**Background**

A robot combat club wants a machine for the middleweight class: a radio-controlled, two-wheeled combat robot with an undercutting flywheel. It fights indoors on a steel floor, among sparks and metal debris. The club repairs it between bouts with hand tools.

**Goals**

- Strike at least 850 mm ahead of the wheel axle, so that the weapon meets an opponent before the wheels do.
- Cut wholly below 40 mm above the floor.
- Store at least 2 kJ in the flywheel, and reach full speed within 6 s.
- Drive at 2.8 m/s or more, and steer on the spot.
- Cross floor edges of 6 mm.
- Take a level blow of 10 kN on the flywheel's rim, from the front or the side, also with the wheels against a wall.
- Run for 0.08 h, just under five minutes, on one charge at 24 V.
- Let a wheel or the cutting disc be changed in the pits without opening any bearing.

**Constraints**

- Class mass: 27.2 to 54.4 kg, ready to fight.
- Transport space, with pit guards fitted: 1,300 mm long, 1,200 mm wide, 500 mm high.
- One keyed switch, reached from above, must cut power to every motor. A lamp must show that power is on.
- The flywheel must stop within 60 s of a lost radio signal or lost power.
- In the pits the flywheel must be locked, and the lock must hold with the robot on its back. The rim must be covered.
- One robot is built a year.
- The maker is a general engineering shop with welding, printing, machining, sheet metal and routing. Outside firms offer castings, mouldings, cut plate, heat treatment, coatings, electronics and catalogue parts.

The designer's answer:

**What the fight asks of the robot**

I plan on 52 kg. The 10 kN blow is then about 20 g (52 × 9.81 × 20 = 10.2 kN). The worst direction is sideways on the weapon with the wheels held. The disc turns freely, so the frame feels the force at the spindle and not at the rim.

**1. A T instead of a box**

The reach calls for a weapon far ahead of the axle. I put the spindle 829 mm forward; with a 300 mm disc the rim reaches 979 mm.

- A box frame would need two sides of 829 mm and an 808 mm front in place of one 829 mm boom. In 4 × 1 3/4 × 1/4 inch aluminium channel, at 3.05 kg/m, that adds 5 kg and breaks the class limit.
- So one boom meets one cross channel in a T. The price is that all sideways load passes through one joint.

All frame members are 6061-T6 channel, sawn and bolted. Welding would soften the metal at the boom's root, where I need most of its strength.

**2. The joint of the T**

A 9.53 mm gusset lies under both members.

- Boom: 13 M8 bolts. The moment about their middle is 10 kN × 0.68 m = 6.8 kN m. With Σr² = 73,600 mm² and the furthest bolt at 101 mm, the worst bolt carries 10.1 kN, its direct share included.
- Cross channel: 12 M8 bolts. The moment is 8.3 kN m and Σr² is 64,600 mm², so the worst carries 11.8 kN. Flexing plates may raise that to about 15 kN, an estimate still to be tested.
- Limit: a hole in the 6.35 mm web yields at 8 × 6.35 × 386 MPa = 19.6 kN.
- Boom at the last bolt row: 10 kN × 584 mm / 30,100 mm³ = 194 MPa, against a yield of 240 MPa, in bending alone.

**3. A spine that also holds the batteries**

The boom lies flat, which is its weak way for vertical bending (6,200 mm³). A 439 mm channel stands on edge along its root and offers 32,600 mm³ by itself. It passes through a notch in the cross channel. Its hollow side takes the two battery packs, and its web carries the motor controller, which it cools.

**4. Disc, and a motor straight above it**

The disc is 12.7 mm wear steel of 450 HB, with 36 rasp teeth, and cuts from 22 to 34.7 mm above the floor. It weighs about 6.7 kg, so its inertia is ½ × 6.7 × 0.147² = 0.072 kg m². At 2,500 rpm (262 rad/s) it stores ½ × 0.072 × 262² = 2.5 kJ.

A belt from a motor lying in the boom would make the robot lower, but the chosen 1 kW motor already turns at disc speed. The belt would add pulleys and an open run for debris, and no useful ratio. I stand the motor over the spindle, inside a tower of two channels. The height limit allows it.

At the 80 A limit the motor gives 6 N m: 0.072 × 262 / 6 = 3.1 s to full speed before drag, so I expect about 4 s. A friction limiter in the coupling slips at 15 N m, so no harder jolt reaches the armature.

**5. Spindle bearings**

Two 30205 taper rollers stand back to back, with load centres about 78 mm apart. The blow lands 110 mm below the upper centre, so the lower bearing takes 10 × 110 / 78 = 14.1 kN, against a static rating of 33.5 kN. A spacer ground to the fitted bearings sets the play.

**6. The third foot**

A hardened steel skid screws into the spindle's end. It touches the floor on the axis of rotation, where rubbing speed is least, and holds the disc's height directly. A castor behind the disc would leave the weapon hanging. The cone round the dome rises 8 mm before its spanner flats begin. Two brackets end 8 mm above the floor and catch the boom if the skid is lost.

**7. Wheel drives**

- Speed: 254 mm tyres at 240 rpm give 3.2 m/s.
- Torque: with some 55% of the weight on the tyres and a grip of 0.8, they slip at 52 × 9.81 × 0.55 × 0.8 = 224 N together, or 14 N m a wheel. Each 16:1 gearmotor is rated at 22 N m and peaks at 41 N m.
- Each wheel shaft has its own two 6205 bearings. An Oldham coupling takes up misalignment, so of a blow on the wheel only the torque reaches the gearbox.

**8. Power, stopping and locking**

- Two 12 V, 7.2 Ah packs stand in series. I expect 50 A on average: 50 × 0.08 = 4 Ah.
- The key switch parts the packs from all motors. Its auxiliary contact, or the loss of radio pulses, drops the weapon contactor, which lays the motor across a 1 ohm resistor. The brake needs no supply.
- A ball lock pin passes through boom and disc. Its balls catch under the disc, so it stays in upside down.
- All motor cases sit on the frame, so no cable crosses a moving joint. Battery and weapon leads are 8 mm², drive leads 5 mm². Grommets line the holes in the walls.

**Making one robot**

- Frame channels, brackets and tower halves: sawn from one stock section, then drilled and, where needed, notched. No tooling is needed.
- Gusset, disc and switch stand: laser-cut. The disc's pilot is bored afterwards, and its bolt circle drilled about it.
- Mounts, bearing blocks and spindle housing: milled from bar; the tower's and the motor's plates, from plate. Each wheel block's two seats are bored in one set-up, so they are in line.
- Shafts, hubs, rims, spacers and skid: turned. Fits that must run true are finished in one chucking.
- Bought: motors, couplings, bearings, tyres, batteries, controller, radio, switchgear, lock pin, pit guards and fasteners.

**Assembly**

1. Bolt cross channel and boom to the gusset.
2. Fit the controller to the spine, bolt in the spine and battery stop, then the bulkhead with its board.
3. Add the brackets, with the brake resistor on the left one, and the radio.
4. Screw in the motor mounts, then the bearing blocks with their shafts, then the wheels.
5. Fit the spindle housing. Raise the rotor into it from below; add upper cone and nut.
6. Add coupling, tube and motor, then the tower.
7. Fit the switchgear and wire up. Put in the lock pin before the batteries, then tilt these in and put on the guards.

**Pit service**

- Wheel: remove one cross screw and a washer, and slide it off.
- Disc: unscrew the skid and six screws, then draw the lock pin. The 40 mm bore passes the 34 mm spindle head.
- Batteries: open two ties a pack and tilt it out.

**Check against the brief**

| Target | Verdict |
|---|---|
| Reach 850 mm | Met: 979 mm |
| Cut below 40 mm | Met: 34.7 mm at the top |
| 2 kJ | Met: 2.5 kJ |
| Full speed in 6 s | To be tested; about 4 s expected |
| 2.8 m/s, steering | Met: 3.2 m/s at rated speed; the wheels are driven separately. Turning on the spot is to be tested: the tyres' 224 N × 0.453 m = 101 N m beats the skid's drag up to a friction of 0.53 |
| 6 mm edges | Met in height: the cone rises 8 mm. Climbing its 20° slope from rest, with 224 N of push, works up to a friction of 0.45 and is to be tried |
| 10 kN level blow | Missed with the wheels jammed, see below; otherwise to be tested |
| 0.08 h at 24 V | To be tested; 4 of 7.2 Ah expected |
| Pit changes | Met: no bearing is opened |
| 54.4 kg | To be weighed with the changes asked for below: 52 kg planned, but my sum of the pieces, without them, is nearer 53.4 kg |
| Transport space | Met: 1,149 × 1,072 × 413 mm with guards |
| Key switch, lamp | Met: a hex key from above parts the packs from all three motors, and the lamp is fed through the same switch |
| Stop in 60 s | To be tested; under 30 s expected |
| Lock | Met: it also holds upside down, as the balls span 12 mm under a 10.5 mm hole |
| Rim cover | Met: the hose guard covers 148° and ends where it would leave the rim, and 615 mm of foam guard covers the other 212°. With 480 mm of foam, about 46° would lie open |

Weak spots, all still open:

- With the wheels jammed, each tyre takes 8.3 kN m / 0.906 m = 9.2 kN. The outboard wheel bearing then sees 18 kN, far over a 6205's static 7.8 kN. The boom and its joint hold in bending by the sums above, but a blow so low, 23.4 mm under the open boom's shear centre, also twists it: 98 MPa of shear on top of the 194 MPa makes 258 MPa, over the yield. The tyres, held at axle height, twist the open cross channel with 9.2 kN × 75 mm = 690 N m, or 690,000 × 6.35 / 15,200 = 288 MPa, twice its yield in shear. Gusset, spine and blocks relieve this by an unknown share, so both channels must be closed into boxes where they run open, and the sum done again. The shafts see 9.2 kN × 64 mm / 1,530 mm³ = 385 MPa. Normalised C45 would yield at about 305 MPa, so they are 42CrMo4, quenched and tempered, which holds to at least 650 MPa. As drawn, the wheel bearings are overloaded too, and need spares. To meet the target, all four must become taper rollers like the spindle's (33.5 kN); seals and a way to set the play have to be worked out.
- An upward blow bends the boom ahead of the spine at about 3.4 kN (6,200 mm³ × 240 MPa / 434 mm). The brief sets no upward load, so the club must name one; a greater one needs a longer spine.
- With so much weight forward, the robot pushes weakly; whether 224 N is enough is a question for the club.
- The tower is tall, the wiring is open and there is no armour. Little mass is left for any. Debris that cuts a live lead or a pack can start a fire, so both need a light cover, tried against thrown scrap and kept, with the other changes, within the 1 kg left under the class limit. The model below still lacks this cover, the closed channels and the stronger wheel bearings, and all must be in it before it is released.

design.py (build123d, millimetres) builds the pieces and their assembly, and ends with product, the parts list, where each made piece names the folder of its shop programs. Its other words: bodies: what moves as one, the first standing still; joins: how the copies of a body hold; joints: a tree, each at 0 in the pose drawn; after: joints that move first; holds_by: the pair that keeps a setting, or hand, or load; couples: gears, screws, belts and cables; rolls: how it runs on the floor; springs: their two ends; cables: drawn only; order: each copy with the way it comes from, and how far; show: about six seconds of the product at work; comes_out: pulls right out; along: threaded on before the wire is fixed; in_place: wound, tied or threaded where it sits; yearly: how many are made in a year; spec: the ratings, loads, sizes and flows of such a product; turn: leaves its place by turning; drives: what moves each axis; tools: tool points with their payload; unit: two parts of one bought reducer or screw. Part 1 of 3:

FILE: design.py
"""A two-wheeled middleweight combat robot with a T frame and an undercutting flywheel.

The axle lies along y, the boom points toward -x, and the left wheel is the one at -y.
"""
import math

from build123d import *


# Channel: all members of the frame are cut from one section
CHANNEL_W, CHANNEL_H, WALL = 101.6, 44.45, 6.35
INSIDE_W = CHANNEL_W - 2 * WALL
BLOCK_W = INSIDE_W - 0.2  # what sits between the flanges: 0.2 under the channel as it measures
BLOCK_H = CHANNEL_W
LEAD_IN = 0.5  # all other cut edges are deburred by hand

# Heights above the floor
TYRE_D = 254
AXLE_Z = TYRE_D / 2
DECK_Z = 63.5  # underside of the cross channel and the boom
BED_Z = DECK_Z + WALL
SPINE_Z = BED_Z + CHANNEL_W / 2

# Screws: pitch, clearance hole, and head diameter and height. Those in tapped holes go in with medium threadlocker, except on terminals.
PITCH = {3: 0.5, 4: 0.7, 6: 1.0, 8: 1.25, 12: 1.75}
CLEAR = {3: 3.4, 4: 4.5, 6: 6.6, 8: 9.0}
TAP_DRILL = {3: 2.5, 4: 3.3, 6: 5.0, 8: 6.8, 12: 10.2}
CAP_HEAD = {3: (5.5, 3), 4: (7, 4), 6: (10, 6), 8: (13, 8)}  # ISO 4762
BUTTON_HEAD = {6: (10.5, 3.3), 8: (14, 4.4)}  # ISO 7380
KEY_AF = {3: 2.5, 4: 3, 6: 5, 8: 6}
NUT = {6: (10, 5.2, 7), 8: (13, 6.8, 9.2)}  # across flats, height, height with the nylon insert
SINK_D = 13.44  # ISO 10642 M6
WAVE_D, WAVE_BORE, WAVE_T = 12, 6.4, 0.5  # DIN 137 M6, pressed flat

# Sealed bearings 6205 on the wheel shafts, with circlips to DIN 471 and DIN 472; journals ground to k5, seats bored to J7 (a transition fit)
BEARING_ID, BEARING_OD, BEARING_W, INNER_RING_D = 25, 52, 15, 33.6
JOURNAL_D, SEAT_D = BEARING_ID + 0.01, BEARING_OD
UNDERCUT_D, UNDERCUT_W = 24.4, 2  # for the grinding wheel's corner
LIP_D, LIP_T = 46, 3
BORE_GROOVE_D, BORE_GROOVE_W, BORE_CLIP_T = 55, 2.15, 2
SHAFT_GROOVE_D, SHAFT_GROOVE_W, SHAFT_CLIP_T = 23.9, 1.3, 1.2
OUTER_SPACER_D, OUTER_SPACER_BORE, SPACER_EDGE = BEARING_OD - 0.1, 47, 0.3
INNER_SPACER_D, INNER_SPACER_BORE = 31, 25.2
SLIP = 0.03  # a shaft's clearance in a keyed hub

# Taper roller bearings 30205 on the spindle, of the same bore and outside, back to back and greased; seats bored to N7, the upper journal ground to g6
TAPER_W, CONE_W, CUP_W = 16.25, 15, 13
CUP_BORE, RACE_ANGLE, CONE_FRONT_D, CONE_BACK_D = 41, 14, 32, 38.4
CUP_SEAT_D, UPPER_JOURNAL_D = BEARING_OD - 0.03, BEARING_ID - 0.02
SHIELD_D, SHIELD_T = 49.5, 0.3

# Keys to DIN 6885 A: width, height, length, depth in the shaft, depth in the hub
WHEEL_KEY = (8, 7, 40, 4, 3.3)
DRIVE_KEY = (6, 6, 18, 3.5, 2.8)
FLYWHEEL_KEY = (8, 7, 20, 4, 3.3)
JAW_KEY = (5, 5, 16, 3, 2.3)

# Wheel drives, measured outward from the robot's middle
MOUNT_Y, MOUNT_T = 203, 40
BLOCK_Y, BLOCK_T = 315, 89
CROSS_HALF = BLOCK_Y + BLOCK_T
AXIS_H = AXLE_Z - BED_Z
MOUNT_FEET = [(x, y) for x in (-30, 30) for y in (9, 31)]
BLOCK_FEET = [(x, y) for x in (-30, 30) for y in (15, 74)]
FOOT_THREAD = 21
MOUNT_TOP_HOLES = [(x, 9) for x in (-32, 0, 32)]
BLOCK_TOP_HOLES = [(x, 12) for x in (-25, 0, 25)]
BLOCK_SET_SCREW_L = 30  # it stands in the middle of the top and holds the outer spacer
TOP_THREAD = 8
SIDE_SCREW_H, SIDE_THREAD = 27, 12
GEARMOTOR_D, GEAR_CASE_L, YOKE_L = 92, 52, 59
BRUSH_CAP_D, BRUSH_CAP_L = 76, 60
GEAR_PILOT_D, GEAR_PILOT_L, GEAR_PCD, GEAR_THREAD, GEAR_SCREW_SINK = 50, 4, 70, 12, 6.5
OUTPUT_D, OUTPUT_L = 20, 43
SUN_D = PLANET_D = 24  # module 1 in a ring of 72 teeth
STAGE_RATIO = 2 + 2 * PLANET_D / SUN_D
MOTOR_LEAD_R, MOTOR_LEAD_ANGLE = 42, 30
COUPLING_Y, COUPLING_D, COUPLING_HUB_L, SLIDER_T = 253, 38, 20, 12  # an Oldham coupling, which takes up what mount and block are out of line
TENON_W, TENON_H, TENON_ANGLE = 10, 5, 45
SHAFT_Y, STUB_Y = 260, 536
COLLAR_D, COLLAR_L = 31, 8
WHEEL_SPACER_L = 49
INBOARD_BEARING_Y = BLOCK_Y + LIP_T
OUTBOARD_BEARING_Y = INBOARD_BEARING_Y + BEARING_W + WHEEL_SPACER_L
CLIP_Y = OUTBOARD_BEARING_Y + BEARING_W
OUTPUT_KEY_Y, DRIVE_KEY_Y = COUPLING_Y - 17.5, COUPLING_Y + 17.5
CENTRE_HOLE_D = 4  # for the tailstock

# Wheels
WHEEL_Y, TYRE_W = 453, 86
WEAR_HOLES, WEAR_HOLE_D, WEAR_HOLE_L, WEAR_HOLE_AT = 4, 3, 3.5, -4  # in the tread, beside the seam
BEAD_D, BEAD_HALF = 101.6, 35  # 4 inch bead seat
BEAD_STRETCH, BEAD_SQUEEZE = 2.2, 0.8  # the tyre is stretched over the seat, and each rim flange squeezes its bead
RIM_D, RIM_WALL, RIM_WEB, RIM_MOUTH = 128, 4, 5, 5
HUB_D, HUB_FLANGE_D, HUB_FLANGE_T, HUB_PCD = 44, 82, 13, 66
HUB_Y, HUB_END_Y = 428, 497
WASHER_D, WASHER_T, END_FLOAT = 35, 1, 0.2
WHEEL_KEY_Y = (HUB_Y + HUB_END_Y) / 2
CROSS_SCREW_Y = HUB_END_Y + WASHER_T + END_FLOAT + CAP_HEAD[6][0] / 2
SPOT_D, SPOT_R = 11, 11

# Boom, spine, bulkhead, gusset and brackets
WEAPON_X = -829
BOOM_START, BOOM_END = -CHANNEL_W / 2, WEAPON_X - CHANNEL_W / 2
SPINE_START, SPINE_END = 44, -395
WEB_Y = -CHANNEL_H / 2  # the spine's outer face
NOTCH_W = CHANNEL_H + 1.5  # the spine passes through the cross channel's front flange
BULKHEAD_L = BLOCK_W
GUSSET_HALF, GUSSET_R = 103, 5
GUSSET_T = 9.53  # 3/8 inch plate
GUSSET_Z = DECK_Z - GUSSET_T
TONGUE_START, TONGUE_END, TONGUE_HALF = -196, -260, 48  # the gusset's slanted sides end in a tongue under the boom
GUSSET_SCREWS = [(-106, y) for y in (-56.2, 56.2)]  # their heads locate the boom
GUSSET_SPARE_D, GUSSET_SPARES = 6, [(-70, y) for y in (-68, 68)]
SPINE_BOLT_Y = 3  # bolts that lie under the batteries have low round heads on top, and are tightened at their nuts below
CROSS_BOLT_X, OUTER_ROW_Y, INNER_ROW_Y = 27, 85, 60  # all bolts through the gusset are of class 10.9 or better
CROSS_BOLTS = [(k * CROSS_BOLT_X, side * y) for y, row in ((OUTER_ROW_Y, (-1, 0, 1)), (INNER_ROW_Y, (-1, 1))) for k in row for side in (-1, 1)]
TONGUE_BOLT_X = -245  # the last row
BOOM_BOLTS = [(x, y) for x in (-65, -95, -125, -215, TONGUE_BOLT_X) for y in (-33, 33)]
STOP_BOLT, END_BOLT = (-22, SPINE_BOLT_Y), (22, SPINE_BOLT_Y)
SPINE_CROSS_BOLTS = [END_BOLT, STOP_BOLT]
SPINE_ROOT_BOLTS = [(x, SPINE_BOLT_Y) for x in (-80, -128, TONGUE_BOLT_X)]
SPINE_TIP_BOLTS = [(-372, SPINE_BOLT_Y)]
BULKHEAD_BOLTS = [(-421, y) for y in (-22, 22)]
RAIL_HOLE_D, RAIL_HOLES = 5, [(-258, 0), (-193, 0)]
RAIL_PIN_D, RAIL_PINS = 3, [(x, -10) for x in (-378, -354, -330, -115, -66, -27, 23)]
BOOM_SIDE_HOLE_D, BOOM_SIDE_HOLE = 5, (-78, 80)
BRACKET_X, BRACKET_Z, BRACKET_L = -571, 8, 246  # their ends pass over any edge that the skid climbs
BRACKET_HOLE_D = 6
BRACKET_HOLES = [(x, z) for z in (114, 25) for x in (-27, 0, 27)]
BRACKET_TAP_ZS = (168, 184, 221, 237)
FLANGE_BOLT_Z = 89
BRACKET_BOLTS = (-33, -11, 11, 33)

# Tower
TOWER_L = 349
TOWER_TOP = DECK_Z + TOWER_L
TOWER_NOTCH = CHANNEL_H + 0.5  # the flanges stop above the boom
PLATE_W = CHANNEL_W - 0.1  # plates between the two webs
PLATE_T, CAP_CORNER, PLATE_CORNER = 12.7, 6, 3
CAP_HOLE_D, CAP_HOLES = 4, [(-27, 0), (16, 16)]
STEADY_Z = 297
CAP_Z = TOWER_TOP - PLATE_T / 2
TOWER_SCREW_X, HOUSING_SCREW_Z = 28, 130
TOWER_SCREW_ZS = (FLANGE_BOLT_Z, HOUSING_SCREW_Z, STEADY_Z, CAP_Z)
TOWER_THREAD = 12

# Spindle, its housing and the weapon motor
HOUSING_Z, HOUSING_TOP = 49, 142
SPIGOT_D = 64
HOUSING_STEP_Z = DECK_Z + TOWER_NOTCH
HOUSING_FEET = [(x, y) for x in (-34, 34) for y in (-34, 34)]
HOUSING_FOOT_THREAD = 12
SHIELD_Z, JOURNAL_STEP_Z = 56, 74
NUT_Z, NUT_PITCH, LOCK_NUT_D, LOCK_NUT_H = HOUSING_TOP, 1.5, 38, 10  # the nut stands clear of the housing, for the hook spanner
LOWER_CUP_Z, UPPER_CUP_Z = SHIELD_Z + SHIELD_T + TAPER_W, NUT_Z - TAPER_W
SPINDLE_SPACER_Z = SHIELD_Z + SHIELD_T + CONE_W
SPINDLE_SPACER_L = NUT_Z - CONE_W - SPINDLE_SPACER_Z  # ground to suit the fitted bearings, to leave 0.03 of end play with the nut tight
SPINDLE_SPACER_STOCK = 0.45  # left on each end for that, as the bearings may ask for up to 0.8 more than their nominal sizes
SPINDLE_HEAD_D = 34
RELIEF_D, RELIEF_W = 22.7, 3
SKID_D, SKID_H, SKID_R, SKID_SLOPE, SKID_AF = 60, 14, 30, 20, 55  # a hard dome, which touches the floor on the axis and so hardly rubs, in a cone that climbs edges of 8
SKID_STUD_D, SKID_STUD_L, SKID_RELIEF_D, SKID_RELIEF_W, SKID_THREAD = 12, 18, 9.4, 4, 21
JAW_Z, JAW_D, JAW_BORE, JAW_HUB_L, JAW_L = 154, 44, 16, 20, 12
SLIP_HUB_L, SLIP_SEAT_D, SLIP_FLANGE_D, SLIP_PLATE_T, LINING_T = 29, 26, 54, 4, 2.5  # the coupling's lower half is a friction torque limiter
SLIP_PLATE_AT, SLIP_SCREW_AT, SLIP_KEY_AT = 17.5, 5, 10
SPINDLE_TOP = JAW_Z + SLIP_HUB_L
TUBE_D, TUBE_BORE, RECESS_T = 80, 69.85, 2
MOTOR_PLATE_Z, MOTOR_PLATE_T = 216, 10
TUBE_Z = HOUSING_TOP - RECESS_T
TUBE_L = MOTOR_PLATE_Z + RECESS_T - TUBE_Z
TIE_BOLTS, TIE_THREAD = [(x, y) for x in (-36, 36) for y in (-36, 36)], 18
MOTOR_Z, MOTOR_D, MOTOR_L = MOTOR_PLATE_Z + MOTOR_PLATE_T, 80, 160
MOTOR_PILOT_D, MOTOR_PCD, MOTOR_THREAD = 40, 58, 14
MOTOR_SHAFT_Z = SPINDLE_TOP + JAW_L
STEADY_BORE = MOTOR_D + 1  # it catches the motor in a blow, and doesn't locate it
PLUG_Z, PLUG_SIZE, PLUG_THREAD, PLUG_PITCH = 137, (12, 22, 30), 10, 12
GRIP_Z, GRIP_SIZE, GRIP_SCREW_PITCH = 100, (12, 36, 10), 27

# Flywheel
DISC_D, DISC_T, DISC_Z = 300, 12.7, 22
TEETH, TOOTH_H, TOOTH_LAND, TOOTH_RAKE = 36, 5, 2, 0.5  # rasp teeth (land and rake in degrees)
DISC_PILOT_D, DISC_PCD, DISC_SCREWS = 40, 70, 6
DISC_FLANGE_D, DISC_FLANGE_T, DISC_NOSE_D = 88, 12.5, 38
FLYWHEEL_BORE = BEARING_ID + 0.03  # bored to slide over both journals; the lock nut clamps it

# Weapon lock: a ball lock pin 10 x 50 through a bush in the boom; its balls catch under the disc
LOCK_R, LOCK_HOLE_D, LOCK_MOUTH = 118, 10.5, 1.5
BUSH_SEAT_D, BUSH_BORE, BUSH_L, BUSH_COLLAR_D, BUSH_COLLAR_T = 14, 10.1, 25, 20, 1.5
BUSH_D = BUSH_SEAT_D + 0.04
PIN_D, PIN_GRIP, PIN_TIP, PIN_CORE_D, PIN_BALL_D, PIN_BALL_TRAVEL = 10, 50, 9.6, 4.4, 3.8, 1
PIN_SHOULDER_D, PIN_SHOULDER_T, PIN_HANDLE_D, PIN_HANDLE_H, PIN_BUTTON_D, PIN_BUTTON_TRAVEL = 14, 2.5, 22, 15, 8, 3
PIN_SPRING_WIRE, PIN_SPRING_D, PIN_SPRING_L = 0.5, 7, 7.5  # the button's own return spring, 12 long when free

# Rim guards for the pits: two slit tubes pushed over the teeth
GUARD_R, GUARD_D = 166, 54
HOSE_TO, HOSE_PITCH, HOSE_RIB, HOSE_WALL = 148, 8, 3, 1
FOAM_FROM, FOAM_TO, FOAM_WALL = HOSE_TO, 360, 9.5  # the two close the ring

# Batteries in the hollow side of the spine, between rubber pads on the bulkhead and on a stop.
# With its two releasable ties opened, a pack tilts outward and lifts out; the ties stay in their slots
PACK_SIZE, PACK_R = (163, 45, 64), 6
PAD_SIZE, PAD_XS = (24, 34, 6.35), (-352, -290, -175, -104)
END_PAD_XS, END_PAD_Z = [SPINE_END + k * (PAD_SIZE[2] + PACK_SIZE[0]) for k in range(3)], 112
PACK_XS = [x + PAD_SIZE[2] + PACK_SIZE[0] / 2 for x in END_PAD_XS[:2]]
STOP_X, STOP_LEG, STOP_T, STOP_W = END_PAD_XS[2] + PAD_SIZE[2], 50.8, 9.525, 38  # 2 x 2 x 3/8 inch angle
FOAM_SIZE = (30, 40, 3)
FOAM_T = FOAM_SIZE[2]
PACK_Y, PACK_Z = WEB_Y + WALL + FOAM_T, BED_Z + WALL + PAD_SIZE[2]
PACK_TILT, PACK_PIVOT_Z = 32, 90
PACK_PLUS, PACK_MINUS, PACK_PLUG = -25, 20, (16, 10, 10)
LEAD_Y, PLUS_Z, MINUS_Z = 36.5, 124, 147
PACK_TIE_XS = (-372, -237, -200, -68)

# Cable ties: width, thickness, and the head's width, length and height
PACK_TIE, RADIO_TIE = (7.6, 1.6, (12, 11.8, 7.6)), (4.8, 1.3, (7.9, 8, 5.6))
TIE_SLOT = (12, 4)

# Radio and controller on the spine's outer face
RADIO_Z, RADIO_H, RADIO_T = 114, 50, 16
RECEIVER_X, RECEIVER_L = -262, 34
RECEIVER_PLUGS = (12, 7, -13)
AERIAL_X, AERIAL_D, AERIAL_L = -7, 2, 80  # its live end stands above the spine
CELLS_X, CELLS_L = -330, 58
CONTROLLER_X, CONTROLLER_Z, CONTROLLER_BASE = -127, 138, (110, 56, 4)
CONTROLLER_BODY_L, CONTROLLER_T = 88, 22
CONTROLLER_SCREWS = [(x, y) for x in (-50, 50) for y in (-22, 22)]
TERMINAL_PITCH, TERMINAL_DROP = 14, 18
SIGNAL_HS, SIGNAL_OUT = (8, 16), 12
WEB_GROMMET, WEB_GROMMET_D = (-42, 150), 18
GROMMET_D = 12
SIGNAL_Y, SIGNAL_Z = -34, 152
FUSE_Y = 35.5
BULKHEAD_GROMMETS = [(FUSE_Y, PLUS_Z), (FUSE_Y, MINUS_Z), (SIGNAL_Y, SIGNAL_Z)]
BULLET_D, BULLET_L, BULLET_Y = 6.5, 20, 56

# Weapon board inside the bulkhead
BOARD_SIZE, BOARD_Y, BOARD_Z, BOARD_LIFT = (50, 64, 1.6), 1, 128, 5
BOARD_SCREWS = [(x, y) for x in (-20.5, 20.5) for y in (-27.5, 27.5)]
BOARD_HOLE_D, BOARD_R = 3.2, 2
PLUG_PINS, POWER_PINS, COIL_PINS = 2.5, 3.96, 5.5  # JST XH for signal and lamp, JST VH for the supply, Mini-Fit Jr. for the coil: no other plug goes into its socket
SUPPLY_PLUG, COIL_PLUG, SIGNAL_PLUG, LAMP_PLUG = (2, -26), (2, 26), (-19, -12), (15, -19)

# Switchgear in the boom
STAND_X, STAND_T, STAND_BEND, STAND_FOOT = -517, 4.76, 6, 38
STAND_R, STAND_HOLE_D = 3, 5
STAND_OUTLINE = [(32, 138), (26, 166), (8, 166), (-22, 130)]
STAND_SCREWS = [(-545, y) for y in (-12, 22)]
STAND_SPARE_D = 6
SWITCH_Y, SWITCH_Z, SWITCH_SIZE = 4, 108, (40, 48, 36)
SWITCH_SCREW_PITCH, SWITCH_STUD_X, SWITCH_STUD_PITCH = 34, -550, 26
KEY_X, KEY_Z, TURRET_D = -533, 141, 16  # the key goes in from above
AUX_X, AUX_SIZE = -540, (16, 16, 9)  # the auxiliary contact under the switch
LAMP_Y, LAMP_Z, LAMP_HOLE_D, LAMP_BARREL, LENS_D = 17, 154, 12.2, 24, 8
STUD_Z = SWITCH_Z + SWITCH_SIZE[2] / 2 + 3  # where the lugs lie
STUD_L = 12
STRAP_PITCH = 30  # of the weapon fuse and the link
STARTER, STARTER_SIZE, STARTER_THREAD = (-596, -10), (58, 50), 12
STARTER_SCREWS = [(STARTER[0] + x, STARTER[1]) for x in (-20, 20)]
STARTER_MINUS = (-598, -26)
CONTACTOR_X, CONTACTOR_D, CONTACTOR_PCD = -655, 54, 30
CONTACTOR_SCREWS = [(CONTACTOR_X, y) for y in (-34, 34)]
COIL_TAB_R, COIL_TAB_ANGLES = 20, (48, 72)
RESISTOR_SIZE, RESISTOR_EAR_T = (40, 53, 22), 2  # inside the left bracket, its heat sink
FUSE_X, FUSE_SIZE, FUSE_LEAD_Z = -477, (44, 16, 38), 98
BOARD_FUSE, BOARD_FUSE_SIZE, BOARD_FUSE_LEAD_Z = (-586, 24), (24, 14, 22), 80
EAR_T, EAR_W = 4, 12
FUSE_SCREWS = [(x + side * (size[0] + EAR_W) / 2, y) for (x, y), size in (((FUSE_X, FUSE_Y), FUSE_SIZE), (BOARD_FUSE, BOARD_FUSE_SIZE)) for side in (-1, 1)]
POST, POST_D, POST_H = (-486, -20), 30, 41
LUG, SMALL_LUG = (12, 1, 27, 8), (11.6, 0.75, 21, 4.3)  # ring, thickness, length from the stud, sleeve
LUG_NECK = 9
BOOT_D, BOOT_SKIRT, BOOT_GRIP, BOOT_WALL = 17.6, 14, 9.7, 1.5
POWER, DRIVE, LIGHT, SIGNAL = 5, 4, 3, 2  # thin-wall silicone wire of 8, 5, 1.25 and 0.5 mm2, over the insulation

UP = (Align.CENTER, Align.CENTER, Align.MIN)
DOWN = (Align.CENTER, Align.CENTER, Align.MAX)
SIDES = (-1, 1)


# Features that several pieces share

def facing(normal, points):
    """Places on a face, with z pointing out of it."""
    return Locations(*[Plane(p, z_dir=normal).location for p in points])


def polar(r, angle):
    return r * math.cos(math.radians(angle)), r * math.sin(math.radians(angle))


def bolt_circle(pcd, count, start=0):
    return [polar(pcd / 2, start + 360 * k / count) for k in range(count)]


def drill_depth(d, thread):
    return thread + 3 * PITCH[d]


def tapped(d, thread):
    """Blind tapped holes at the current locations."""
    Cylinder(d / 2, thread, align=DOWN, mode=Mode.SUBTRACT)
    Cylinder(TAP_DRILL[d] / 2, drill_depth(d, thread), align=DOWN, mode=Mode.SUBTRACT)


def rod(d, z0, z1, mode=Mode.ADD):
    with Locations((0, 0, z0)):
        Cylinder(d / 2, z1 - z0, align=UP, mode=mode)


def rims(part, d, *zs):
    """The circular edges of one diameter at these heights."""
    circles = part.edges().filter_by(GeomType.CIRCLE)
    return [e for e in circles if abs(2 * e.radius - d) < 0.002 and any(abs(e.arc_center.Z - z) < 0.002 for z in zs)]


def half_section(points):
    """A turned outline of (diameter, z) points, to revolve about z."""
    with BuildSketch(Plane.XZ, mode=Mode.PRIVATE) as section:
        Polygon(*[(d / 2, z) for d, z in points], align=None)
    return section.sketch


def channel_section(x):
    """The stock channel across x: back on z = 0, flanges up."""
    with BuildSketch(Plane.YZ.offset(x), mode=Mode.PRIVATE) as section:
        Rectangle(CHANNEL_W, CHANNEL_H, align=(Align.CENTER, Align.MIN))
        with Locations((0, WALL)):
            Rectangle(INSIDE_W, CHANNEL_H, align=(Align.CENTER, Align.MIN), mode=Mode.SUBTRACT)
    return section.sketch


def shaft_keyway(key, d, z):
    """The outline of a keyway on the +x side of a shaft, at its floor."""
    with BuildSketch(Plane((d / 2 - key[3], 0, z), x_dir=(0, 0, 1), z_dir=(1, 0, 0)), mode=Mode.PRIVATE) as slot:
        SlotOverall(key[2], key[0])
    return slot.sketch


def hub_keyway(key, bore, z0, z1):
    """A broached keyway on the +x side of a bore."""
    with Locations((0, 0, z0)):
        Box(bore / 2 + key[4], key[0], z1 - z0, align=(Align.MIN, Align.CENTER, Align.MIN), mode=Mode.SUBTRACT)


def sleeve(d, bore, length, edge=SPACER_EDGE, mouth=0):
    with BuildPart() as part:
        Cylinder(d / 2, length, align=UP)
        Hole(bore / 2)
        chamfer(rims(part, d, 0, length), edge)
        if mouth:
            chamfer(rims(part, bore, 0, length), mouth)
    return part.part


# Frame. Each channel lies along its own x with its back on z = 0.

CROSS_FEET = [(side * (start + y), x) for side in SIDES for start, feet in ((MOUNT_Y, MOUNT_FEET), (BLOCK_Y, BLOCK_FEET)) for x, y in feet]
CROSS_HOLES = CROSS_FEET + [(y, -x) for x, y in CROSS_BOLTS + SPINE_CROSS_BOLTS]
CROSS_SIDE_HOLES = [(side * (MOUNT_Y + MOUNT_T / 2), CHANNEL_W / 2, WALL + SIDE_SCREW_H) for side in SIDES]


def make_cross_channel():
    with BuildPart() as channel:
        extrude(channel_section(-CROSS_HALF), amount=2 * CROSS_HALF)
        with Locations((0, CHANNEL_W / 2, WALL)):
            Box(NOTCH_W, 3 * WALL, CHANNEL_H, align=UP, mode=Mode.SUBTRACT)
        with Locations(*CROSS_HOLES):
            Hole(CLEAR[8] / 2)
        with facing((0, 1, 0), CROSS_SIDE_HOLES):
            Hole(CLEAR[6] / 2, WALL)
    return channel.part


BOOM_HOLES = BOOM_BOLTS + SPINE_ROOT_BOLTS + SPINE_TIP_BOLTS + BULKHEAD_BOLTS + [(WEAPON_X + x, y) for x, y in HOUSING_FEET]
BOOM_TAPS = STAND_SCREWS + CONTACTOR_SCREWS + FUSE_SCREWS
BOOM_SIDE_XS = [BRACKET_X + x for x in BRACKET_BOLTS] + [WEAPON_X + side * TOWER_SCREW_X for side in SIDES]


def make_boom():
    with BuildPart() as boom:
        extrude(channel_section(BOOM_END), amount=BOOM_START - BOOM_END)
        with Locations((WEAPON_X, 0)):
            Hole(SPIGOT_D / 2)
        chamfer(rims(boom, SPIGOT_D, WALL), LEAD_IN)
        with Locations(*BOOM_HOLES):
            Hole(CLEAR[8] / 2)
        with Locations(*BOOM_TAPS):
            Hole(4 / 2)
        with Locations(POST):
            Hole(CLEAR[6] / 2)
        with Locations((WEAPON_X + LOCK_R, 0)):
            Hole(BUSH_SEAT_D / 2)
        chamfer(rims(boom, BUSH_SEAT_D, WALL), LEAD_IN)
        with Locations(*STARTER_SCREWS):
            Hole(CLEAR[4] / 2)
        with facing((0, 1, 0), [(x, 0, FLANGE_BOLT_Z - DECK_Z) for x in BOOM_SIDE_XS]):
            Hole(CLEAR[6] / 2)
        with facing((0, 1, 0), [(BOOM_SIDE_HOLE[0], 0, BOOM_SIDE_HOLE[1] - DECK_Z)]):
            Hole(BOOM_SIDE_HOLE_D / 2)
    return boom.part


SPINE_TAPS = [(CONTROLLER_X + x, SPINE_Z - CONTROLLER_Z - y) for x, y in CONTROLLER_SCREWS]
TIED = [(x, PACK_Z + PACK_SIZE[2] / 2, PACK_SIZE[2]) for x in PACK_TIE_XS] + [(x, RADIO_Z, RADIO_H) for x in (CELLS_X, RECEIVER_X)]
TIE_SLOTS = [(x, SPINE_Z - z + side * (high + TIE_SLOT[1]) / 2) for x, z, high in TIED for side in SIDES]
SPINE_GROMMET = (WEB_GROMMET[0], SPINE_Z - WEB_GROMMET[1])


def on_spine_flange(side, points):
    """Points of the robot's plan on the spine's lower (1) or upper (-1) flange."""
    return [(x, side * CHANNEL_W / 2, y - WEB_Y) for x, y in points]


def make_spine():
    with BuildPart() as spine:
        extrude(channel_section(SPINE_END), amount=SPINE_START - SPINE_END)
        with Locations(*SPINE_TAPS):
            Hole(4 / 2)
        with BuildSketch(), Locations(*TIE_SLOTS):
            SlotOverall(*TIE_SLOT)
        extrude(amount=WALL, mode=Mode.SUBTRACT)
        with Locations(SPINE_GROMMET):
            Hole(WEB_GROMMET_D / 2)
        with facing((0, 1, 0), on_spine_flange(1, SPINE_CROSS_BOLTS + SPINE_ROOT_BOLTS + SPINE_TIP_BOLTS)):
            Hole(CLEAR[8] / 2, WALL)
        with facing((0, -1, 0), on_spine_flange(-1, RAIL_HOLES)):
            Hole(RAIL_HOLE_D / 2, WALL)
        with facing((0, -1, 0), on_spine_flange(-1, RAIL_PINS)):
            Hole(RAIL_PIN_D / 2, WALL)
    return spine.part


BULKHEAD_TAPS = [(BOARD_Y + x, SPINE_Z - BOARD_Z + y) for x, y in BOARD_SCREWS]
BULKHEAD_WAYS = [(y, SPINE_Z - z) for y, z in BULKHEAD_GROMMETS]
BULKHEAD_HOLES = [(y, CHANNEL_W / 2, SPINE_END - x) for x, y in BULKHEAD_BOLTS]


def make_bulkhead():
    with BuildPart() as bulkhead:
        extrude(channel_section(-BULKHEAD_L / 2), amount=BULKHEAD_L)
        with Locations(*BULKHEAD_TAPS):
            Hole(3 / 2)
        with Locations(*BULKHEAD_WAYS):
            Hole(GROMMET_D / 2)
        with facing((0, 1, 0), BULKHEAD_HOLES):
            Hole(CLEAR[8] / 2, WALL)
    return bulkhead.part


GUSSET_HOLES = CROSS_BOLTS + BOOM_BOLTS + SPINE_CROSS_BOLTS + SPINE_ROOT_BOLTS
GUSSET_SIDE = [(CHANNEL_W / 2, GUSSET_HALF), (BOOM_START, GUSSET_HALF), (TONGUE_START, TONGUE_HALF), (TONGUE_END, TONGUE_HALF)]
GUSSET_OUTLINE = [(x, -y) for x, y in GUSSET_SIDE] + GUSSET_SIDE[::-1]


def make_gusset():
    with BuildPart() as gusset:
        with BuildSketch() as outline:
            Polygon(*reversed(GUSSET_OUTLINE), align=None)
            fillet(outline.vertices(), GUSSET_R)
        extrude(amount=GUSSET_T)
        with Locations(*GUSSET_HOLES):
            Hole(CLEAR[8] / 2)
        with Locations(*GUSSET_SPARES):
            Hole(GUSSET_SPARE_D / 2)
        with Locations(*GUSSET_SCREWS):
            Hole(6 / 2)
    return gusset.part


BRACKET_SINKS = [(FLANGE_BOLT_Z - BRACKET_Z, y) for y in BRACKET_BOLTS]
BRACKET_SPARES = [(z - BRACKET_Z, y) for y, z in BRACKET_HOLES]
BRACKET_TAPS = [(z - BRACKET_Z, 0) for z in BRACKET_TAP_ZS]


def make_bracket():
    with BuildPart() as bracket:
        extrude(channel_section(0), amount=BRACKET_L)
        with Locations(*BRACKET_SPARES):
            Hole(BRACKET_HOLE_D / 2)
        with Locations(*BRACKET_TAPS):
            Hole(6 / 2)
        with facing((0, 0, 1), [(x, y, WALL) for x, y in BRACKET_SINKS]):
            CounterSinkHole(CLEAR[6] / 2, SINK_D / 2, WALL, 90)
    return bracket.part


TOWER_SINKS = [(z - DECK_Z, side * TOWER_SCREW_X) for z in TOWER_SCREW_ZS for side in SIDES]


def make_tower_half():
    with BuildPart() as half:
        extrude(channel_section(0), amount=TOWER_L)
        with Locations((0, 0, WALL)):
            Box(2 * TOWER_NOTCH, CHANNEL_W, CHANNEL_H, align=UP, mode=Mode.SUBTRACT)
        with facing((0, 0, -1), [(x, y, 0) for x, y in TOWER_SINKS]):
            CounterSinkHole(CLEAR[6] / 2, SINK_D / 2, WALL, 90)
    return half.part


def tower_taps(side, width, z):
    return [(x, side * width / 2, z) for x in (-TOWER_SCREW_X, TOWER_SCREW_X)]


def make_tower_cap():
    with BuildPart() as cap:
        Box(BLOCK_W, PLATE_W, PLATE_T)
        chamfer(cap.edges().filter_by(Axis.Z), CAP_CORNER)
        with Locations(*CAP_HOLES):
            Hole(CAP_HOLE_D / 2)
        for side in SIDES:
            with facing((0, side, 0), tower_taps(side, PLATE_W, 0)):
                tapped(6, TOWER_THREAD)
    return cap.part


def make_steady_plate():
    with BuildPart() as plate:
        Box(BLOCK_W, PLATE_W, PLATE_T)
        chamfer(plate.edges().filter_by(Axis.Z), PLATE_CORNER)
        Hole(STEADY_BORE / 2)
        chamfer(rims(plate, STEADY_BORE, -PLATE_T / 2, PLATE_T / 2), LEAD_IN)
        for side in SIDES:
            with facing((0, side, 0), tower_taps(side, PLATE_W, 0)):
                tapped(6, TOWER_THREAD)
    return plate.part


# Wheel drive. The pieces lie about z, which points outward along the axle; x is up.

def make_motor_mount():
    with BuildPart() as mount:
        with Locations((-AXIS_H, 0)):
            Box(BLOCK_H, BLOCK_W, MOUNT_T, align=(Align.MIN, Align.CENTER, Align.MIN))
        Hole(GEAR_PILOT_D / 2)
        chamfer(rims(mount, GEAR_PILOT_D, 0, MOUNT_T), LEAD_IN)
        with Locations(*[(x, y, MOUNT_T) for x, y in bolt_circle(GEAR_PCD, 4, 45)]):
            CounterBoreHole(CLEAR[6] / 2, SPOT_D / 2, GEAR_SCREW_SINK)
        with facing((-1, 0, 0), [(-AXIS_H, y, z) for y, z in MOUNT_FEET]):
            tapped(8, FOOT_THREAD)
        with facing((1, 0, 0), [(BLOCK_H - AXIS_H, y, z) for y, z in MOUNT_TOP_HOLES]):
            tapped(4, TOP_THREAD)
        for side in SIDES:  # tapped on both sides, to suit either wheel
            with facing((0, side, 0), [(SIDE_SCREW_H - AXIS_H, side * BLOCK_W / 2, MOUNT_T / 2)]):
                tapped(6, SIDE_THREAD)
    return mount.part


SPACER_MIDDLE = LIP_T + BEARING_W + WHEEL_SPACER_L / 2


def make_bearing_block():
    groove = CLIP_Y - BLOCK_Y
    with BuildPart() as block:
        with Locations((-AXIS_H, 0)):
            Box(BLOCK_H, BLOCK_W, BLOCK_T, align=(Align.MIN, Align.CENTER, Align.MIN))
        Hole(LIP_D / 2)
        rod(SEAT_D, LIP_T, BLOCK_T, Mode.SUBTRACT)
        rod(BORE_GROOVE_D, groove, groove + BORE_GROOVE_W, Mode.SUBTRACT)
        chamfer(rims(block, SEAT_D, BLOCK_T) + rims(block, LIP_D, 0), LEAD_IN)
        with facing((-1, 0, 0), [(-AXIS_H, y, z) for y, z in BLOCK_FEET]):
            tapped(8, FOOT_THREAD)
        with facing((1, 0, 0), [(BLOCK_H - AXIS_H, y, z) for y, z in BLOCK_TOP_HOLES]):
            tapped(4, TOP_THREAD)
        with facing((1, 0, 0), [(BLOCK_H - AXIS_H, 0, SPACER_MIDDLE)]):
            Hole(8 / 2, BLOCK_H - AXIS_H)
    return block.part


def make_wheel_shaft():
    collar, clip, end = INBOARD_BEARING_Y - SHAFT_Y, CLIP_Y - SHAFT_Y, STUB_Y - SHAFT_Y
    with BuildPart() as shaft:
        rod(OUTPUT_D - SLIP, 0, collar - COLLAR_L)
        rod(COLLAR_D, collar - COLLAR_L, collar)
        rod(UNDERCUT_D, collar, collar + UNDERCUT_W)
        rod(JOURNAL_D, collar + UNDERCUT_W, clip)
        rod(SHAFT_GROOVE_D, clip, clip + SHAFT_GROOVE_W)
        rod(BEARING_ID - SLIP, clip + SHAFT_GROOVE_W, end)
        chamfer(rims(shaft, OUTPUT_D - SLIP, 0) + rims(shaft, BEARING_ID - SLIP, end) + rims(shaft, COLLAR_D, collar - COLLAR_L), LEAD_IN)
        extrude(shaft_keyway(DRIVE_KEY, OUTPUT_D, DRIVE_KEY_Y - SHAFT_Y), amount=OUTPUT_D, mode=Mode.SUBTRACT)
        extrude(shaft_keyway(WHEEL_KEY, BEARING_ID, WHEEL_KEY_Y - SHAFT_Y), amount=BEARING_ID, mode=Mode.SUBTRACT)
        with facing((1, 0, 0), [(SPOT_R, 0, CROSS_SCREW_Y - SHAFT_Y)]):
            Cylinder(SPOT_D / 2, BEARING_ID, align=UP, mode=Mode.SUBTRACT)
            Hole(6 / 2)
        with Locations((0, 0, end)):
            Cone(0, CENTRE_HOLE_D / 2, CENTRE_HOLE_D / 2 / math.tan(math.radians(30)), align=DOWN, mode=Mode.SUBTRACT)
    return shaft.part


def make_coupling_hub():
    with BuildPart() as hub:
        rod(COUPLING_D, -COUPLING_HUB_L, 0)
        chamfer(rims(hub, COUPLING_D, -COUPLING_HUB_L, 0), LEAD_IN)
        with BuildSketch():
            Rectangle(COUPLING_D, TENON_W, rotation=TENON_ANGLE)
            Circle(COUPLING_D / 2 - LEAD_IN, mode=Mode.INTERSECT)
        extrude(amount=TENON_H - 0.2)
        Hole(OUTPUT_D / 2)
        chamfer(rims(hub, OUTPUT_D, -COUPLING_HUB_L), LEAD_IN)
        hub_keyway(DRIVE_KEY, OUTPUT_D, -COUPLING_HUB_L, TENON_H)
        with facing((1, 0, 0), [(COUPLING_D / 2, 0, -COUPLING_HUB_L / 2)]):
            Hole(6 / 2, COUPLING_D / 2)
    return hub.part


def make_coupling_slider():
    with BuildPart() as slider:
        Cylinder(COUPLING_D / 2, SLIDER_T)
        with Locations(*[Pos(0, 0, side * SLIDER_T / 2) * Rot(0, 0, -side * TENON_ANGLE) for side in SIDES]):
            Box(2 * COUPLING_D, TENON_W + 0.05, 2 * TENON_H, mode=Mode.SUBTRACT)
    return slider.part


def make_wheel_bearing_spacer():
    return sleeve(OUTER_SPACER_D, OUTER_SPACER_BORE, WHEEL_SPACER_L)


def make_wheel_inner_spacer():
    return sleeve(INNER_SPACER_D, INNER_SPACER_BORE, WHEEL_SPACER_L, mouth=LEAD_IN)


HUB_SPACER_L = HUB_Y - CLIP_Y - SHAFT_CLIP_T


def make_hub_spacer():
    return sleeve(INNER_SPACER_D, INNER_SPACER_BORE, HUB_SPACER_L, mouth=LEAD_IN)


def make_wheel_hub():
    start, end = HUB_Y - WHEEL_Y, HUB_END_Y - WHEEL_Y
    with BuildPart() as hub:
        rod(HUB_D - 0.05, start, end)
        rod(HUB_FLANGE_D, -RIM_WEB - HUB_FLANGE_T, -RIM_WEB)
        Hole(BEARING_ID / 2)
        chamfer(rims(hub, HUB_D - 0.05, start, end) + rims(hub, BEARING_ID, start, end), LEAD_IN)
        hub_keyway(WHEEL_KEY, BEARING_ID, start, end)
        with Locations(*bolt_circle(HUB_PCD, 4, 45)):
            Hole(6 / 2)
    return hub.part


DISH_D, RIM_HALF = BEAD_D - 2 * RIM_WALL, BEAD_HALF + RIM_WALL


def make_rim_half():
    with BuildPart() as rim:
        rod(BEAD_D, 0, BEAD_HALF)
        rod(RIM_D, BEAD_HALF, RIM_HALF)
        rod(DISH_D, RIM_WEB, RIM_HALF, Mode.SUBTRACT)
        Hole(HUB_D / 2)
        fillet(rims(rim, DISH_D, RIM_HALF), RIM_MOUTH)
        chamfer(rims(rim, BEAD_D, 0) + rims(rim, RIM_D, BEAD_HALF, RIM_HALF) + rims(rim, HUB_D, 0, RIM_WEB), LEAD_IN)
        with Locations(*bolt_circle(HUB_PCD, 4, 45)):
            Hole(CLEAR[6] / 2)
    return rim.part


def tyre_section(inset):
    """The slick's outline, or that of its filling."""
    bead, crown, wide = BEAD_D / 2 - BEAD_STRETCH / 2, TYRE_D / 2 - inset, TYRE_W / 2 - inset
    heel, shoulder = (RIM_D / 2 + 0.5, BEAD_HALF + BEAD_SQUEEZE - inset), (crown - 6, wide - 4)
    with BuildSketch(Plane.XZ, mode=Mode.PRIVATE) as section:
        with BuildLine():
            Polyline((bead, 0), (bead, heel[1]), heel)
            ThreePointArc(heel, (crown - 30, wide), shoulder)
            ThreePointArc(shoulder, (crown - 4.2, wide - 5.4), (crown - 3.2, wide - 8))
            ThreePointArc((crown - 3.2, wide - 8), (crown - 1.3, wide / 2 - 4), (crown - 0.6, 0))
            mirror(about=Plane.XZ)
        make_face()
    return section.sketch


CARCASS_T = 6


def make_tyre():
    with BuildPart() as tyre:
        revolve(tyre_section(0), Axis.Z)
        rod(TYRE_D, -0.8, 0.8)  # mould seam
        rod(BEAD_D - BEAD_STRETCH, -1, 1, Mode.SUBTRACT)
        with BuildSketch(Plane.XZ):
            with Locations(*[(TYRE_D / 2 - 26, side * (TYRE_W / 2 - 0.6)) for side in SIDES]):
                Circle(1.4)  # rib on the sidewall
        revolve(axis=Axis.Z)
        revolve(tyre_section(CARCASS_T), Axis.Z, mode=Mode.SUBTRACT)
        with PolarLocations(TYRE_D / 2, WEAR_HOLES), facing((1, 0, 0), [(0, 0, WEAR_HOLE_AT)]):
            Hole(WEAR_HOLE_D / 2, WEAR_HOLE_L)
    return tyre.part


def make_tyre_fill():
    with BuildPart() as fill:
        revolve(tyre_section(CARCASS_T), Axis.Z)
        Hole(BEAD_D / 2)
    return fill.part


# Gearmotor, bought whole, with its mounting face on z = 0. The gears are plain rollers and the planets are one with their carriers

RING_D = SUN_D + 2 * PLANET_D
MOTOR_SHAFT_D = 10
YOKE_END = -GEAR_CASE_L - YOKE_L
MOTOR_LEADS = [polar(MOTOR_LEAD_R, side * MOTOR_LEAD_ANGLE) for side in SIDES]


def make_gear_case():
    with BuildPart() as case:
        rod(GEARMOTOR_D, -GEAR_CASE_L, 0)
        rod(GEAR_PILOT_D - 0.05, 0, GEAR_PILOT_L)
        chamfer(rims(case, GEAR_PILOT_D - 0.05, GEAR_PILOT_L) + rims(case, GEARMOTOR_D, 0), LEAD_IN)
        rod(RING_D, -GEAR_CASE_L, -16, Mode.SUBTRACT)
        Hole(OUTPUT_D / 2 + 0.02)
        with Locations(*bolt_circle(GEAR_PCD, 4, 45)):
            Cylinder(6 / 2, GEAR_THREAD + 2, align=DOWN, mode=Mode.SUBTRACT)
    return case.part


def make_motor_yoke():
    with BuildPart() as yoke:
        rod(GEARMOTOR_D, YOKE_END, -GEAR_CASE_L)
        chamfer(rims(yoke, GEARMOTOR_D, YOKE_END), 1.5)
        rod(GEARMOTOR_D - 8, YOKE_END + 4, -GEAR_CASE_L - 5, Mode.SUBTRACT)
        rod(GEARMOTOR_D - 8, YOKE_END + 4, -GEAR_CASE_L - 9)  # ring magnet
        rod(62, YOKE_END, -GEAR_CASE_L - 5, Mode.SUBTRACT)
        Hole(MOTOR_SHAFT_D / 2 + 0.02)
    return yoke.part


def make_brush_cap():
    end = YOKE_END - BRUSH_CAP_L
    with BuildPart() as cap:
        rod(BRUSH_CAP_D, end, YOKE_END)
        fillet(rims(cap, BRUSH_CAP_D, end), 5)
        rod(BRUSH_CAP_D - 8, end + 10, YOKE_END, Mode.SUBTRACT)
        with Locations(*[(0, side * 25, end + 22) for side in SIDES]):
            Box(10, 19.8, 14)  # brushes in their holders
        rod(MOTOR_SHAFT_D + 0.04, end + 3, end + 10, Mode.SUBTRACT)
    return cap.part


def make_armature():
    end = YOKE_END - BRUSH_CAP_L
    with BuildPart() as armature:
        rod(MOTOR_SHAFT_D, end + 3.5, -GEAR_CASE_L + 1)
        rod(30, end + 13, end + 31)  # commutator
        rod(52, end + 33, -GEAR_CASE_L - 7)  # winding
        rod(60.5, YOKE_END - 12, -GEAR_CASE_L - 12)  # stack
        rod(SUN_D - 0.2, -GEAR_CASE_L + 1, -GEAR_CASE_L + 11)
    return armature.part


def planets(z0, z1):
    with Locations(*bolt_circle(SUN_D + PLANET_D, 3)):
        rod(PLANET_D - 0.2, z0, z1)


def make_first_carrier():
    z = -GEAR_CASE_L + 1
    with BuildPart() as carrier:
        planets(z, z + 10.5)
        rod(RING_D - 0.2, z + 10.5, z + 15)
        rod(SUN_D - 0.2, z + 15, z + 28)
    return carrier.part


def make_output_carrier():
    z = -GEAR_CASE_L + 16.5
    with BuildPart() as carrier:
        planets(z, z + 13)
        rod(RING_D - 4, z + 13, z + 19.4)
        rod(OUTPUT_D - SLIP, z + 19.4, OUTPUT_L)
        chamfer(rims(carrier, OUTPUT_D - SLIP, OUTPUT_L), LEAD_IN)
        extrude(shaft_keyway(DRIVE_KEY, OUTPUT_D, OUTPUT_KEY_Y - MOUNT_Y), amount=OUTPUT_D, mode=Mode.SUBTRACT)
    return carrier.part


# Weapon. Housing and spindle keep their heights above the floor. The 42CrMo4 is bought quenched and tempered, at about 30 HRC.

GRIP_SCREWS = [(BLOCK_W / 2, side * GRIP_SCREW_PITCH / 2, GRIP_Z) for side in SIDES]


def make_spindle_housing():
    with BuildPart() as housing:
        with Locations((0, 0, BED_Z)):
            Box(BLOCK_W, BLOCK_W, HOUSING_STEP_Z - BED_Z, align=UP)
        with Locations((0, 0, HOUSING_STEP_Z)):
            Box(BLOCK_W, CHANNEL_W, HOUSING_TOP - HOUSING_STEP_Z, align=UP)
        rod(SPIGOT_D - 0.05, HOUSING_Z, BED_Z)
        Hole(LIP_D / 2, 2 * HOUSING_TOP)
        rod(CUP_SEAT_D, HOUSING_Z, LOWER_CUP_Z, Mode.SUBTRACT)
        rod(CUP_SEAT_D, UPPER_CUP_Z, HOUSING_TOP, Mode.SUBTRACT)
        rod(TUBE_D, TUBE_Z, HOUSING_TOP, Mode.SUBTRACT)
        chamfer(rims(housing, CUP_SEAT_D, HOUSING_Z, TUBE_Z) + rims(housing, SPIGOT_D - 0.05, HOUSING_Z) + rims(housing, TUBE_D, HOUSING_TOP), LEAD_IN)
        with facing((0, 0, -1), [(x, y, BED_Z) for x, y in HOUSING_FEET]):
            tapped(8, HOUSING_FOOT_THREAD)
        with facing((0, 0, 1), [(x, y, HOUSING_TOP) for x, y in TIE_BOLTS]):
            tapped(6, TIE_THREAD)
        for side in SIDES:
            with facing((0, side, 0), tower_taps(side, BLOCK_W, FLANGE_BOLT_Z) + tower_taps(side, CHANNEL_W, HOUSING_SCREW_Z)):
                tapped(6, TOWER_THREAD)
        with facing((1, 0, 0), [(BLOCK_W / 2, 0, PLUG_Z)]):
            tapped(3, PLUG_THREAD)
        with facing((1, 0, 0), GRIP_SCREWS):
            tapped(4, PLUG_THREAD)
    return housing.part


FLYWHEEL_KEY_Z = (DISC_Z + SHIELD_Z) / 2

def make_spindle():
    """With its nut off it drops out of the housing by hand, the disc and the lower cone still on it."""
    with BuildPart() as spindle:
        rod(SPINDLE_HEAD_D, SKID_H, DISC_Z)
        rod(UNDERCUT_D, DISC_Z, DISC_Z + UNDERCUT_W)
        rod(JOURNAL_D, DISC_Z + UNDERCUT_W, JOURNAL_STEP_Z)
        rod(UPPER_JOURNAL_D, JOURNAL_STEP_Z, NUT_Z - RELIEF_W + 1)
        rod(RELIEF_D, NUT_Z - RELIEF_W + 1, NUT_Z + 1)
        rod(BEARING_ID, NUT_Z + 1, JAW_Z)  # M25 x 1.5
        rod(JAW_BORE - SLIP, JAW_Z, SPINDLE_TOP)
        chamfer(rims(spindle, BEARING_ID, JAW_Z), 1)
        chamfer(rims(spindle, SPINDLE_HEAD_D, SKID_H) + rims(spindle, JAW_BORE - SLIP, SPINDLE_TOP), LEAD_IN)
        extrude(shaft_keyway(FLYWHEEL_KEY, BEARING_ID, FLYWHEEL_KEY_Z), amount=BEARING_ID, mode=Mode.SUBTRACT)
        extrude(shaft_keyway(JAW_KEY, JAW_BORE, JAW_Z + SLIP_KEY_AT), amount=JAW_BORE, mode=Mode.SUBTRACT)
        with facing((0, 0, -1), [(0, 0, SKID_H)]):
            tapped(SKID_STUD_D, SKID_THREAD)
        with Locations((0, 0, SPINDLE_TOP)):
            Cone(0, CENTRE_HOLE_D / 2, CENTRE_HOLE_D / 2 / math.tan(math.radians(30)), align=DOWN, mode=Mode.SUBTRACT)
    return spindle.part


FLYWHEEL_HUB_L = SHIELD_Z - DISC_Z


def make_flywheel_hub():
    with BuildPart() as hub:
        rod(DISC_PILOT_D - SLIP, 0, DISC_T)
        rod(DISC_FLANGE_D, DISC_T, DISC_T + DISC_FLANGE_T)
        rod(DISC_NOSE_D, DISC_T + DISC_FLANGE_T, FLYWHEEL_HUB_L)
        Hole(FLYWHEEL_BORE / 2)
        chamfer(rims(hub, DISC_PILOT_D - SLIP, 0) + rims(hub, FLYWHEEL_BORE, 0, FLYWHEEL_HUB_L), LEAD_IN)
        hub_keyway(FLYWHEEL_KEY, BEARING_ID, 0, FLYWHEEL_HUB_L)
        with Locations(*bolt_circle(DISC_PCD, DISC_SCREWS, 30)):
            Hole(8 / 2)
    return hub.part


# One tooth, as (radius, angle clockwise): up the back, along the land, and down the raked face. Turning that way, the floor's drag tightens the skid.
TOOTH = [(DISC_D / 2 - TOOTH_H, 0), (DISC_D / 2, 360 / TEETH - TOOTH_LAND + TOOTH_RAKE), (DISC_D / 2, 360 / TEETH + TOOTH_RAKE)]
TEETH_OUTLINE = [polar(r, -angle - k * 360 / TEETH) for k in range(TEETH) for r, angle in TOOTH]


def make_flywheel():
    """It is balanced with its hub on knife edges before the first run."""
    with BuildPart() as disc:
        with BuildSketch():
            Polygon(*reversed(TEETH_OUTLINE), align=None)
        extrude(amount=DISC_T)
        Hole(DISC_PILOT_D / 2)
        chamfer(rims(disc, DISC_PILOT_D, DISC_T), LEAD_IN)
        with Locations(*bolt_circle(DISC_PCD, DISC_SCREWS, 30)):
            Hole(CLEAR[8] / 2)
        with Locations(*bolt_circle(2 * LOCK_R, 2)):  # two, for balance
            Hole(LOCK_HOLE_D / 2)
        chamfer(rims(disc, LOCK_HOLE_D, DISC_T), LOCK_MOUTH)
    return disc.part


DOME_D = 2 * SKID_R * math.sin(math.radians(SKID_SLOPE))


def skid_rise(d):
    """The height of the skid's underside at this diameter."""
    on_dome = min(d, DOME_D)
    return SKID_R - math.sqrt(SKID_R**2 - on_dome**2 / 4) + (d - on_dome) / 2 * math.tan(math.radians(SKID_SLOPE))


def make_skid():
    top, dome = SKID_H + SKID_STUD_L, (DOME_D / 2, skid_rise(DOME_D))
    with BuildPart() as skid:
        with BuildSketch(Plane.XZ):
            with BuildLine():
                RadiusArc((0, 0), dome, -SKID_R)
                Polyline(dome, (SKID_D / 2, skid_rise(SKID_D)), (SKID_D / 2, SKID_H), (0, SKID_H), (0, 0))
            make_face()
        revolve(axis=Axis.Z)
        Box(SKID_AF, 2 * SKID_D, 2 * top, mode=Mode.INTERSECT)  # flats for a spanner
        rod(SKID_RELIEF_D, SKID_H, SKID_H + SKID_RELIEF_W)
        rod(SKID_STUD_D, SKID_H + SKID_RELIEF_W, top)
        chamfer(rims(skid, SKID_STUD_D, top), 1)
    return skid.part


def make_spindle_inner_spacer():
    return sleeve(INNER_SPACER_D, INNER_SPACER_BORE, SPINDLE_SPACER_L, mouth=LEAD_IN)


def make_motor_tube():
    return sleeve(TUBE_D - 0.05, TUBE_BORE, TUBE_L, LEAD_IN)


def make_motor_plate():
    with BuildPart() as plate:
        Box(BLOCK_W, BLOCK_W, MOTOR_PLATE_T, align=UP)
        Hole(MOTOR_PILOT_D / 2)
        rod(TUBE_D, 0, RECESS_T, Mode.SUBTRACT)
        chamfer(rims(plate, TUBE_D, 0) + rims(plate, MOTOR_PILOT_D, MOTOR_PLATE_T), LEAD_IN)
        with Locations(*bolt_circle(MOTOR_PCD, 4), *TIE_BOLTS):
            Hole(CLEAR[6] / 2)
    return plate.part


def make_lock_bush():
    end = BUSH_COLLAR_T - BUSH_L
    with BuildPart() as bush:
        rod(BUSH_D, end, 0)
        rod(BUSH_COLLAR_D, 0, BUSH_COLLAR_T)
        Hole(BUSH_BORE / 2)
        chamfer(rims(bush, BUSH_D, end) + rims(bush, BUSH_BORE, end, BUSH_COLLAR_T), LEAD_IN)
    return bush.part


PIN_TOP = PIN_SHOULDER_T + PIN_HANDLE_H
PIN_BUTTON_Z = PIN_TOP - 2
PIN_SPRING_Z = PIN_BUTTON_Z - PIN_SPRING_L
PIN_BALL_Z = -PIN_GRIP - PIN_BALL_D / 2
PIN_FOOT_Z = PIN_BALL_Z - 2.7
PIN_BALLS = [(side * (PIN_CORE_D + PIN_BALL_D) / 2, 0, PIN_BALL_Z) for side in SIDES]


def make_lock_pin():
    with BuildPart() as pin:
        rod(PIN_D, -PIN_GRIP - PIN_TIP, PIN_SPRING_Z)
        chamfer(rims(pin, PIN_D, -PIN_GRIP - PIN_TIP), 1.5)
        rod(PIN_SHOULDER_D, 0, PIN_SHOULDER_T)
        rod(PIN_CORE_D + 0.05, PIN_FOOT_Z, PIN_TOP, Mode.SUBTRACT)
        rod(PIN_CORE_D + 1.6, PIN_FOOT_Z - 1 - PIN_BUTTON_TRAVEL, PIN_FOOT_Z, Mode.SUBTRACT)
        with facing((1, 0, 0), [(0, 0, PIN_BALL_Z)]):
            Cylinder(PIN_BALL_D / 2 + 0.02, PIN_CORE_D + PIN_BALL_D, mode=Mode.SUBTRACT)
        for side, ball in zip(SIDES, PIN_BALLS):  # the hole's mouths are closed in over the balls
            with facing((side, 0, 0), [ball]):
                Cone(PIN_BALL_D / 2 + 0.02, PIN_BALL_D / 2 - 0.1, 1, align=UP, mode=Mode.SUBTRACT)
    return pin.part


def make_lock_ball():
    with BuildPart() as ball:
        Sphere(PIN_BALL_D / 2)
    return ball.part


def make_lock_handle():
    with BuildPart() as handle:
        rod(PIN_HANDLE_D, PIN_SHOULDER_T, PIN_TOP)
        fillet(rims(handle, PIN_HANDLE_D, PIN_SHOULDER_T, PIN_TOP), 1.5)
        rod(PIN_D - 0.04, PIN_SHOULDER_T, PIN_SPRING_Z, Mode.SUBTRACT)
        rod(PIN_BUTTON_D + 0.1, PIN_BUTTON_Z - PIN_BUTTON_TRAVEL, PIN_TOP, Mode.SUBTRACT)
        Hole(PIN_SPRING_D / 2 + 0.2)
    return handle.part


def make_lock_spring():
    with BuildPart() as spring:
        Cylinder(PIN_SPRING_D / 2, PIN_SPRING_L, align=UP)
        Hole(PIN_SPRING_D / 2 - PIN_SPRING_WIRE)
    return spring.part


def make_lock_button():
    """Its stem holds the balls out; pressed against its spring, it brings a waist to them."""
    top, waist = PIN_TOP + PIN_BUTTON_TRAVEL + 1, PIN_BALL_Z + PIN_BUTTON_TRAVEL
    with BuildPart() as button:
        rod(PIN_CORE_D, PIN_FOOT_Z, PIN_TOP)
        rod(PIN_CORE_D + 1.4, PIN_FOOT_Z - 1, PIN_FOOT_Z)
        revolve(half_section([(PIN_CORE_D + 0.2, waist - 2.7), (PIN_CORE_D + 0.2, waist + 2.7), (PIN_CORE_D - 2 * PIN_BALL_TRAVEL, waist + 1), (PIN_CORE_D - 2 * PIN_BALL_TRAVEL, waist - 1)]),
                Axis.Z, mode=Mode.SUBTRACT)
        rod(PIN_BUTTON_D, PIN_BUTTON_Z, top)
        fillet(rims(button, PIN_BUTTON_D, top), 0.6)
    return button.part


MOTOR_TERMINAL = (25, MOTOR_L + 5)


def make_weapon_stator():
    with BuildPart() as stator:
        rod(MOTOR_D, 0, MOTOR_L)
        rod(MOTOR_PILOT_D - 0.05, -3, 0)
        chamfer(rims(stator, MOTOR_D, MOTOR_L), 2)
        rod(MOTOR_D - 8, MOTOR_THREAD + 4, MOTOR_L - 12, Mode.SUBTRACT)
        rod(MOTOR_D - 8, 28, MOTOR_L - 46)  # magnets
        rod(54, 28, MOTOR_L - 46, Mode.SUBTRACT)
        with Locations(*[(0, side * 26, MOTOR_L - 24) for side in SIDES]):
            Box(12, 21.8, 16)  # brushes in their holders
        with Locations((MOTOR_TERMINAL[0] - 8, 0, MOTOR_L)):
            Box(16, 2 * PLUG_PITCH, 10, align=UP)  # terminal block
        rod(JAW_BORE + 0.02, -3, MOTOR_L - 3, Mode.SUBTRACT)
        with Locations(*bolt_circle(MOTOR_PCD, 4)):
            Cylinder(6 / 2, MOTOR_THREAD, align=UP, mode=Mode.SUBTRACT)
    return stator.part


def make_weapon_rotor():
    end = MOTOR_SHAFT_Z - MOTOR_Z
    with BuildPart() as rotor:
        rod(JAW_BORE - SLIP, end, MOTOR_L - 3.2)
        rod(24, MOTOR_THREAD + 4.2, 22)  # thrust collar
        rod(48, 22, MOTOR_L - 36)  # winding
        rod(53, 30, MOTOR_L - 48)  # stack
        rod(30, MOTOR_L - 34, MOTOR_L - 14)  # commutator
        chamfer(rims(rotor, JAW_BORE - SLIP, end), LEAD_IN)
        extrude(shaft_keyway(JAW_KEY, JAW_BORE, end + JAW_HUB_L / 2), amount=JAW_BORE, mode=Mode.SUBTRACT)
    return rotor.part
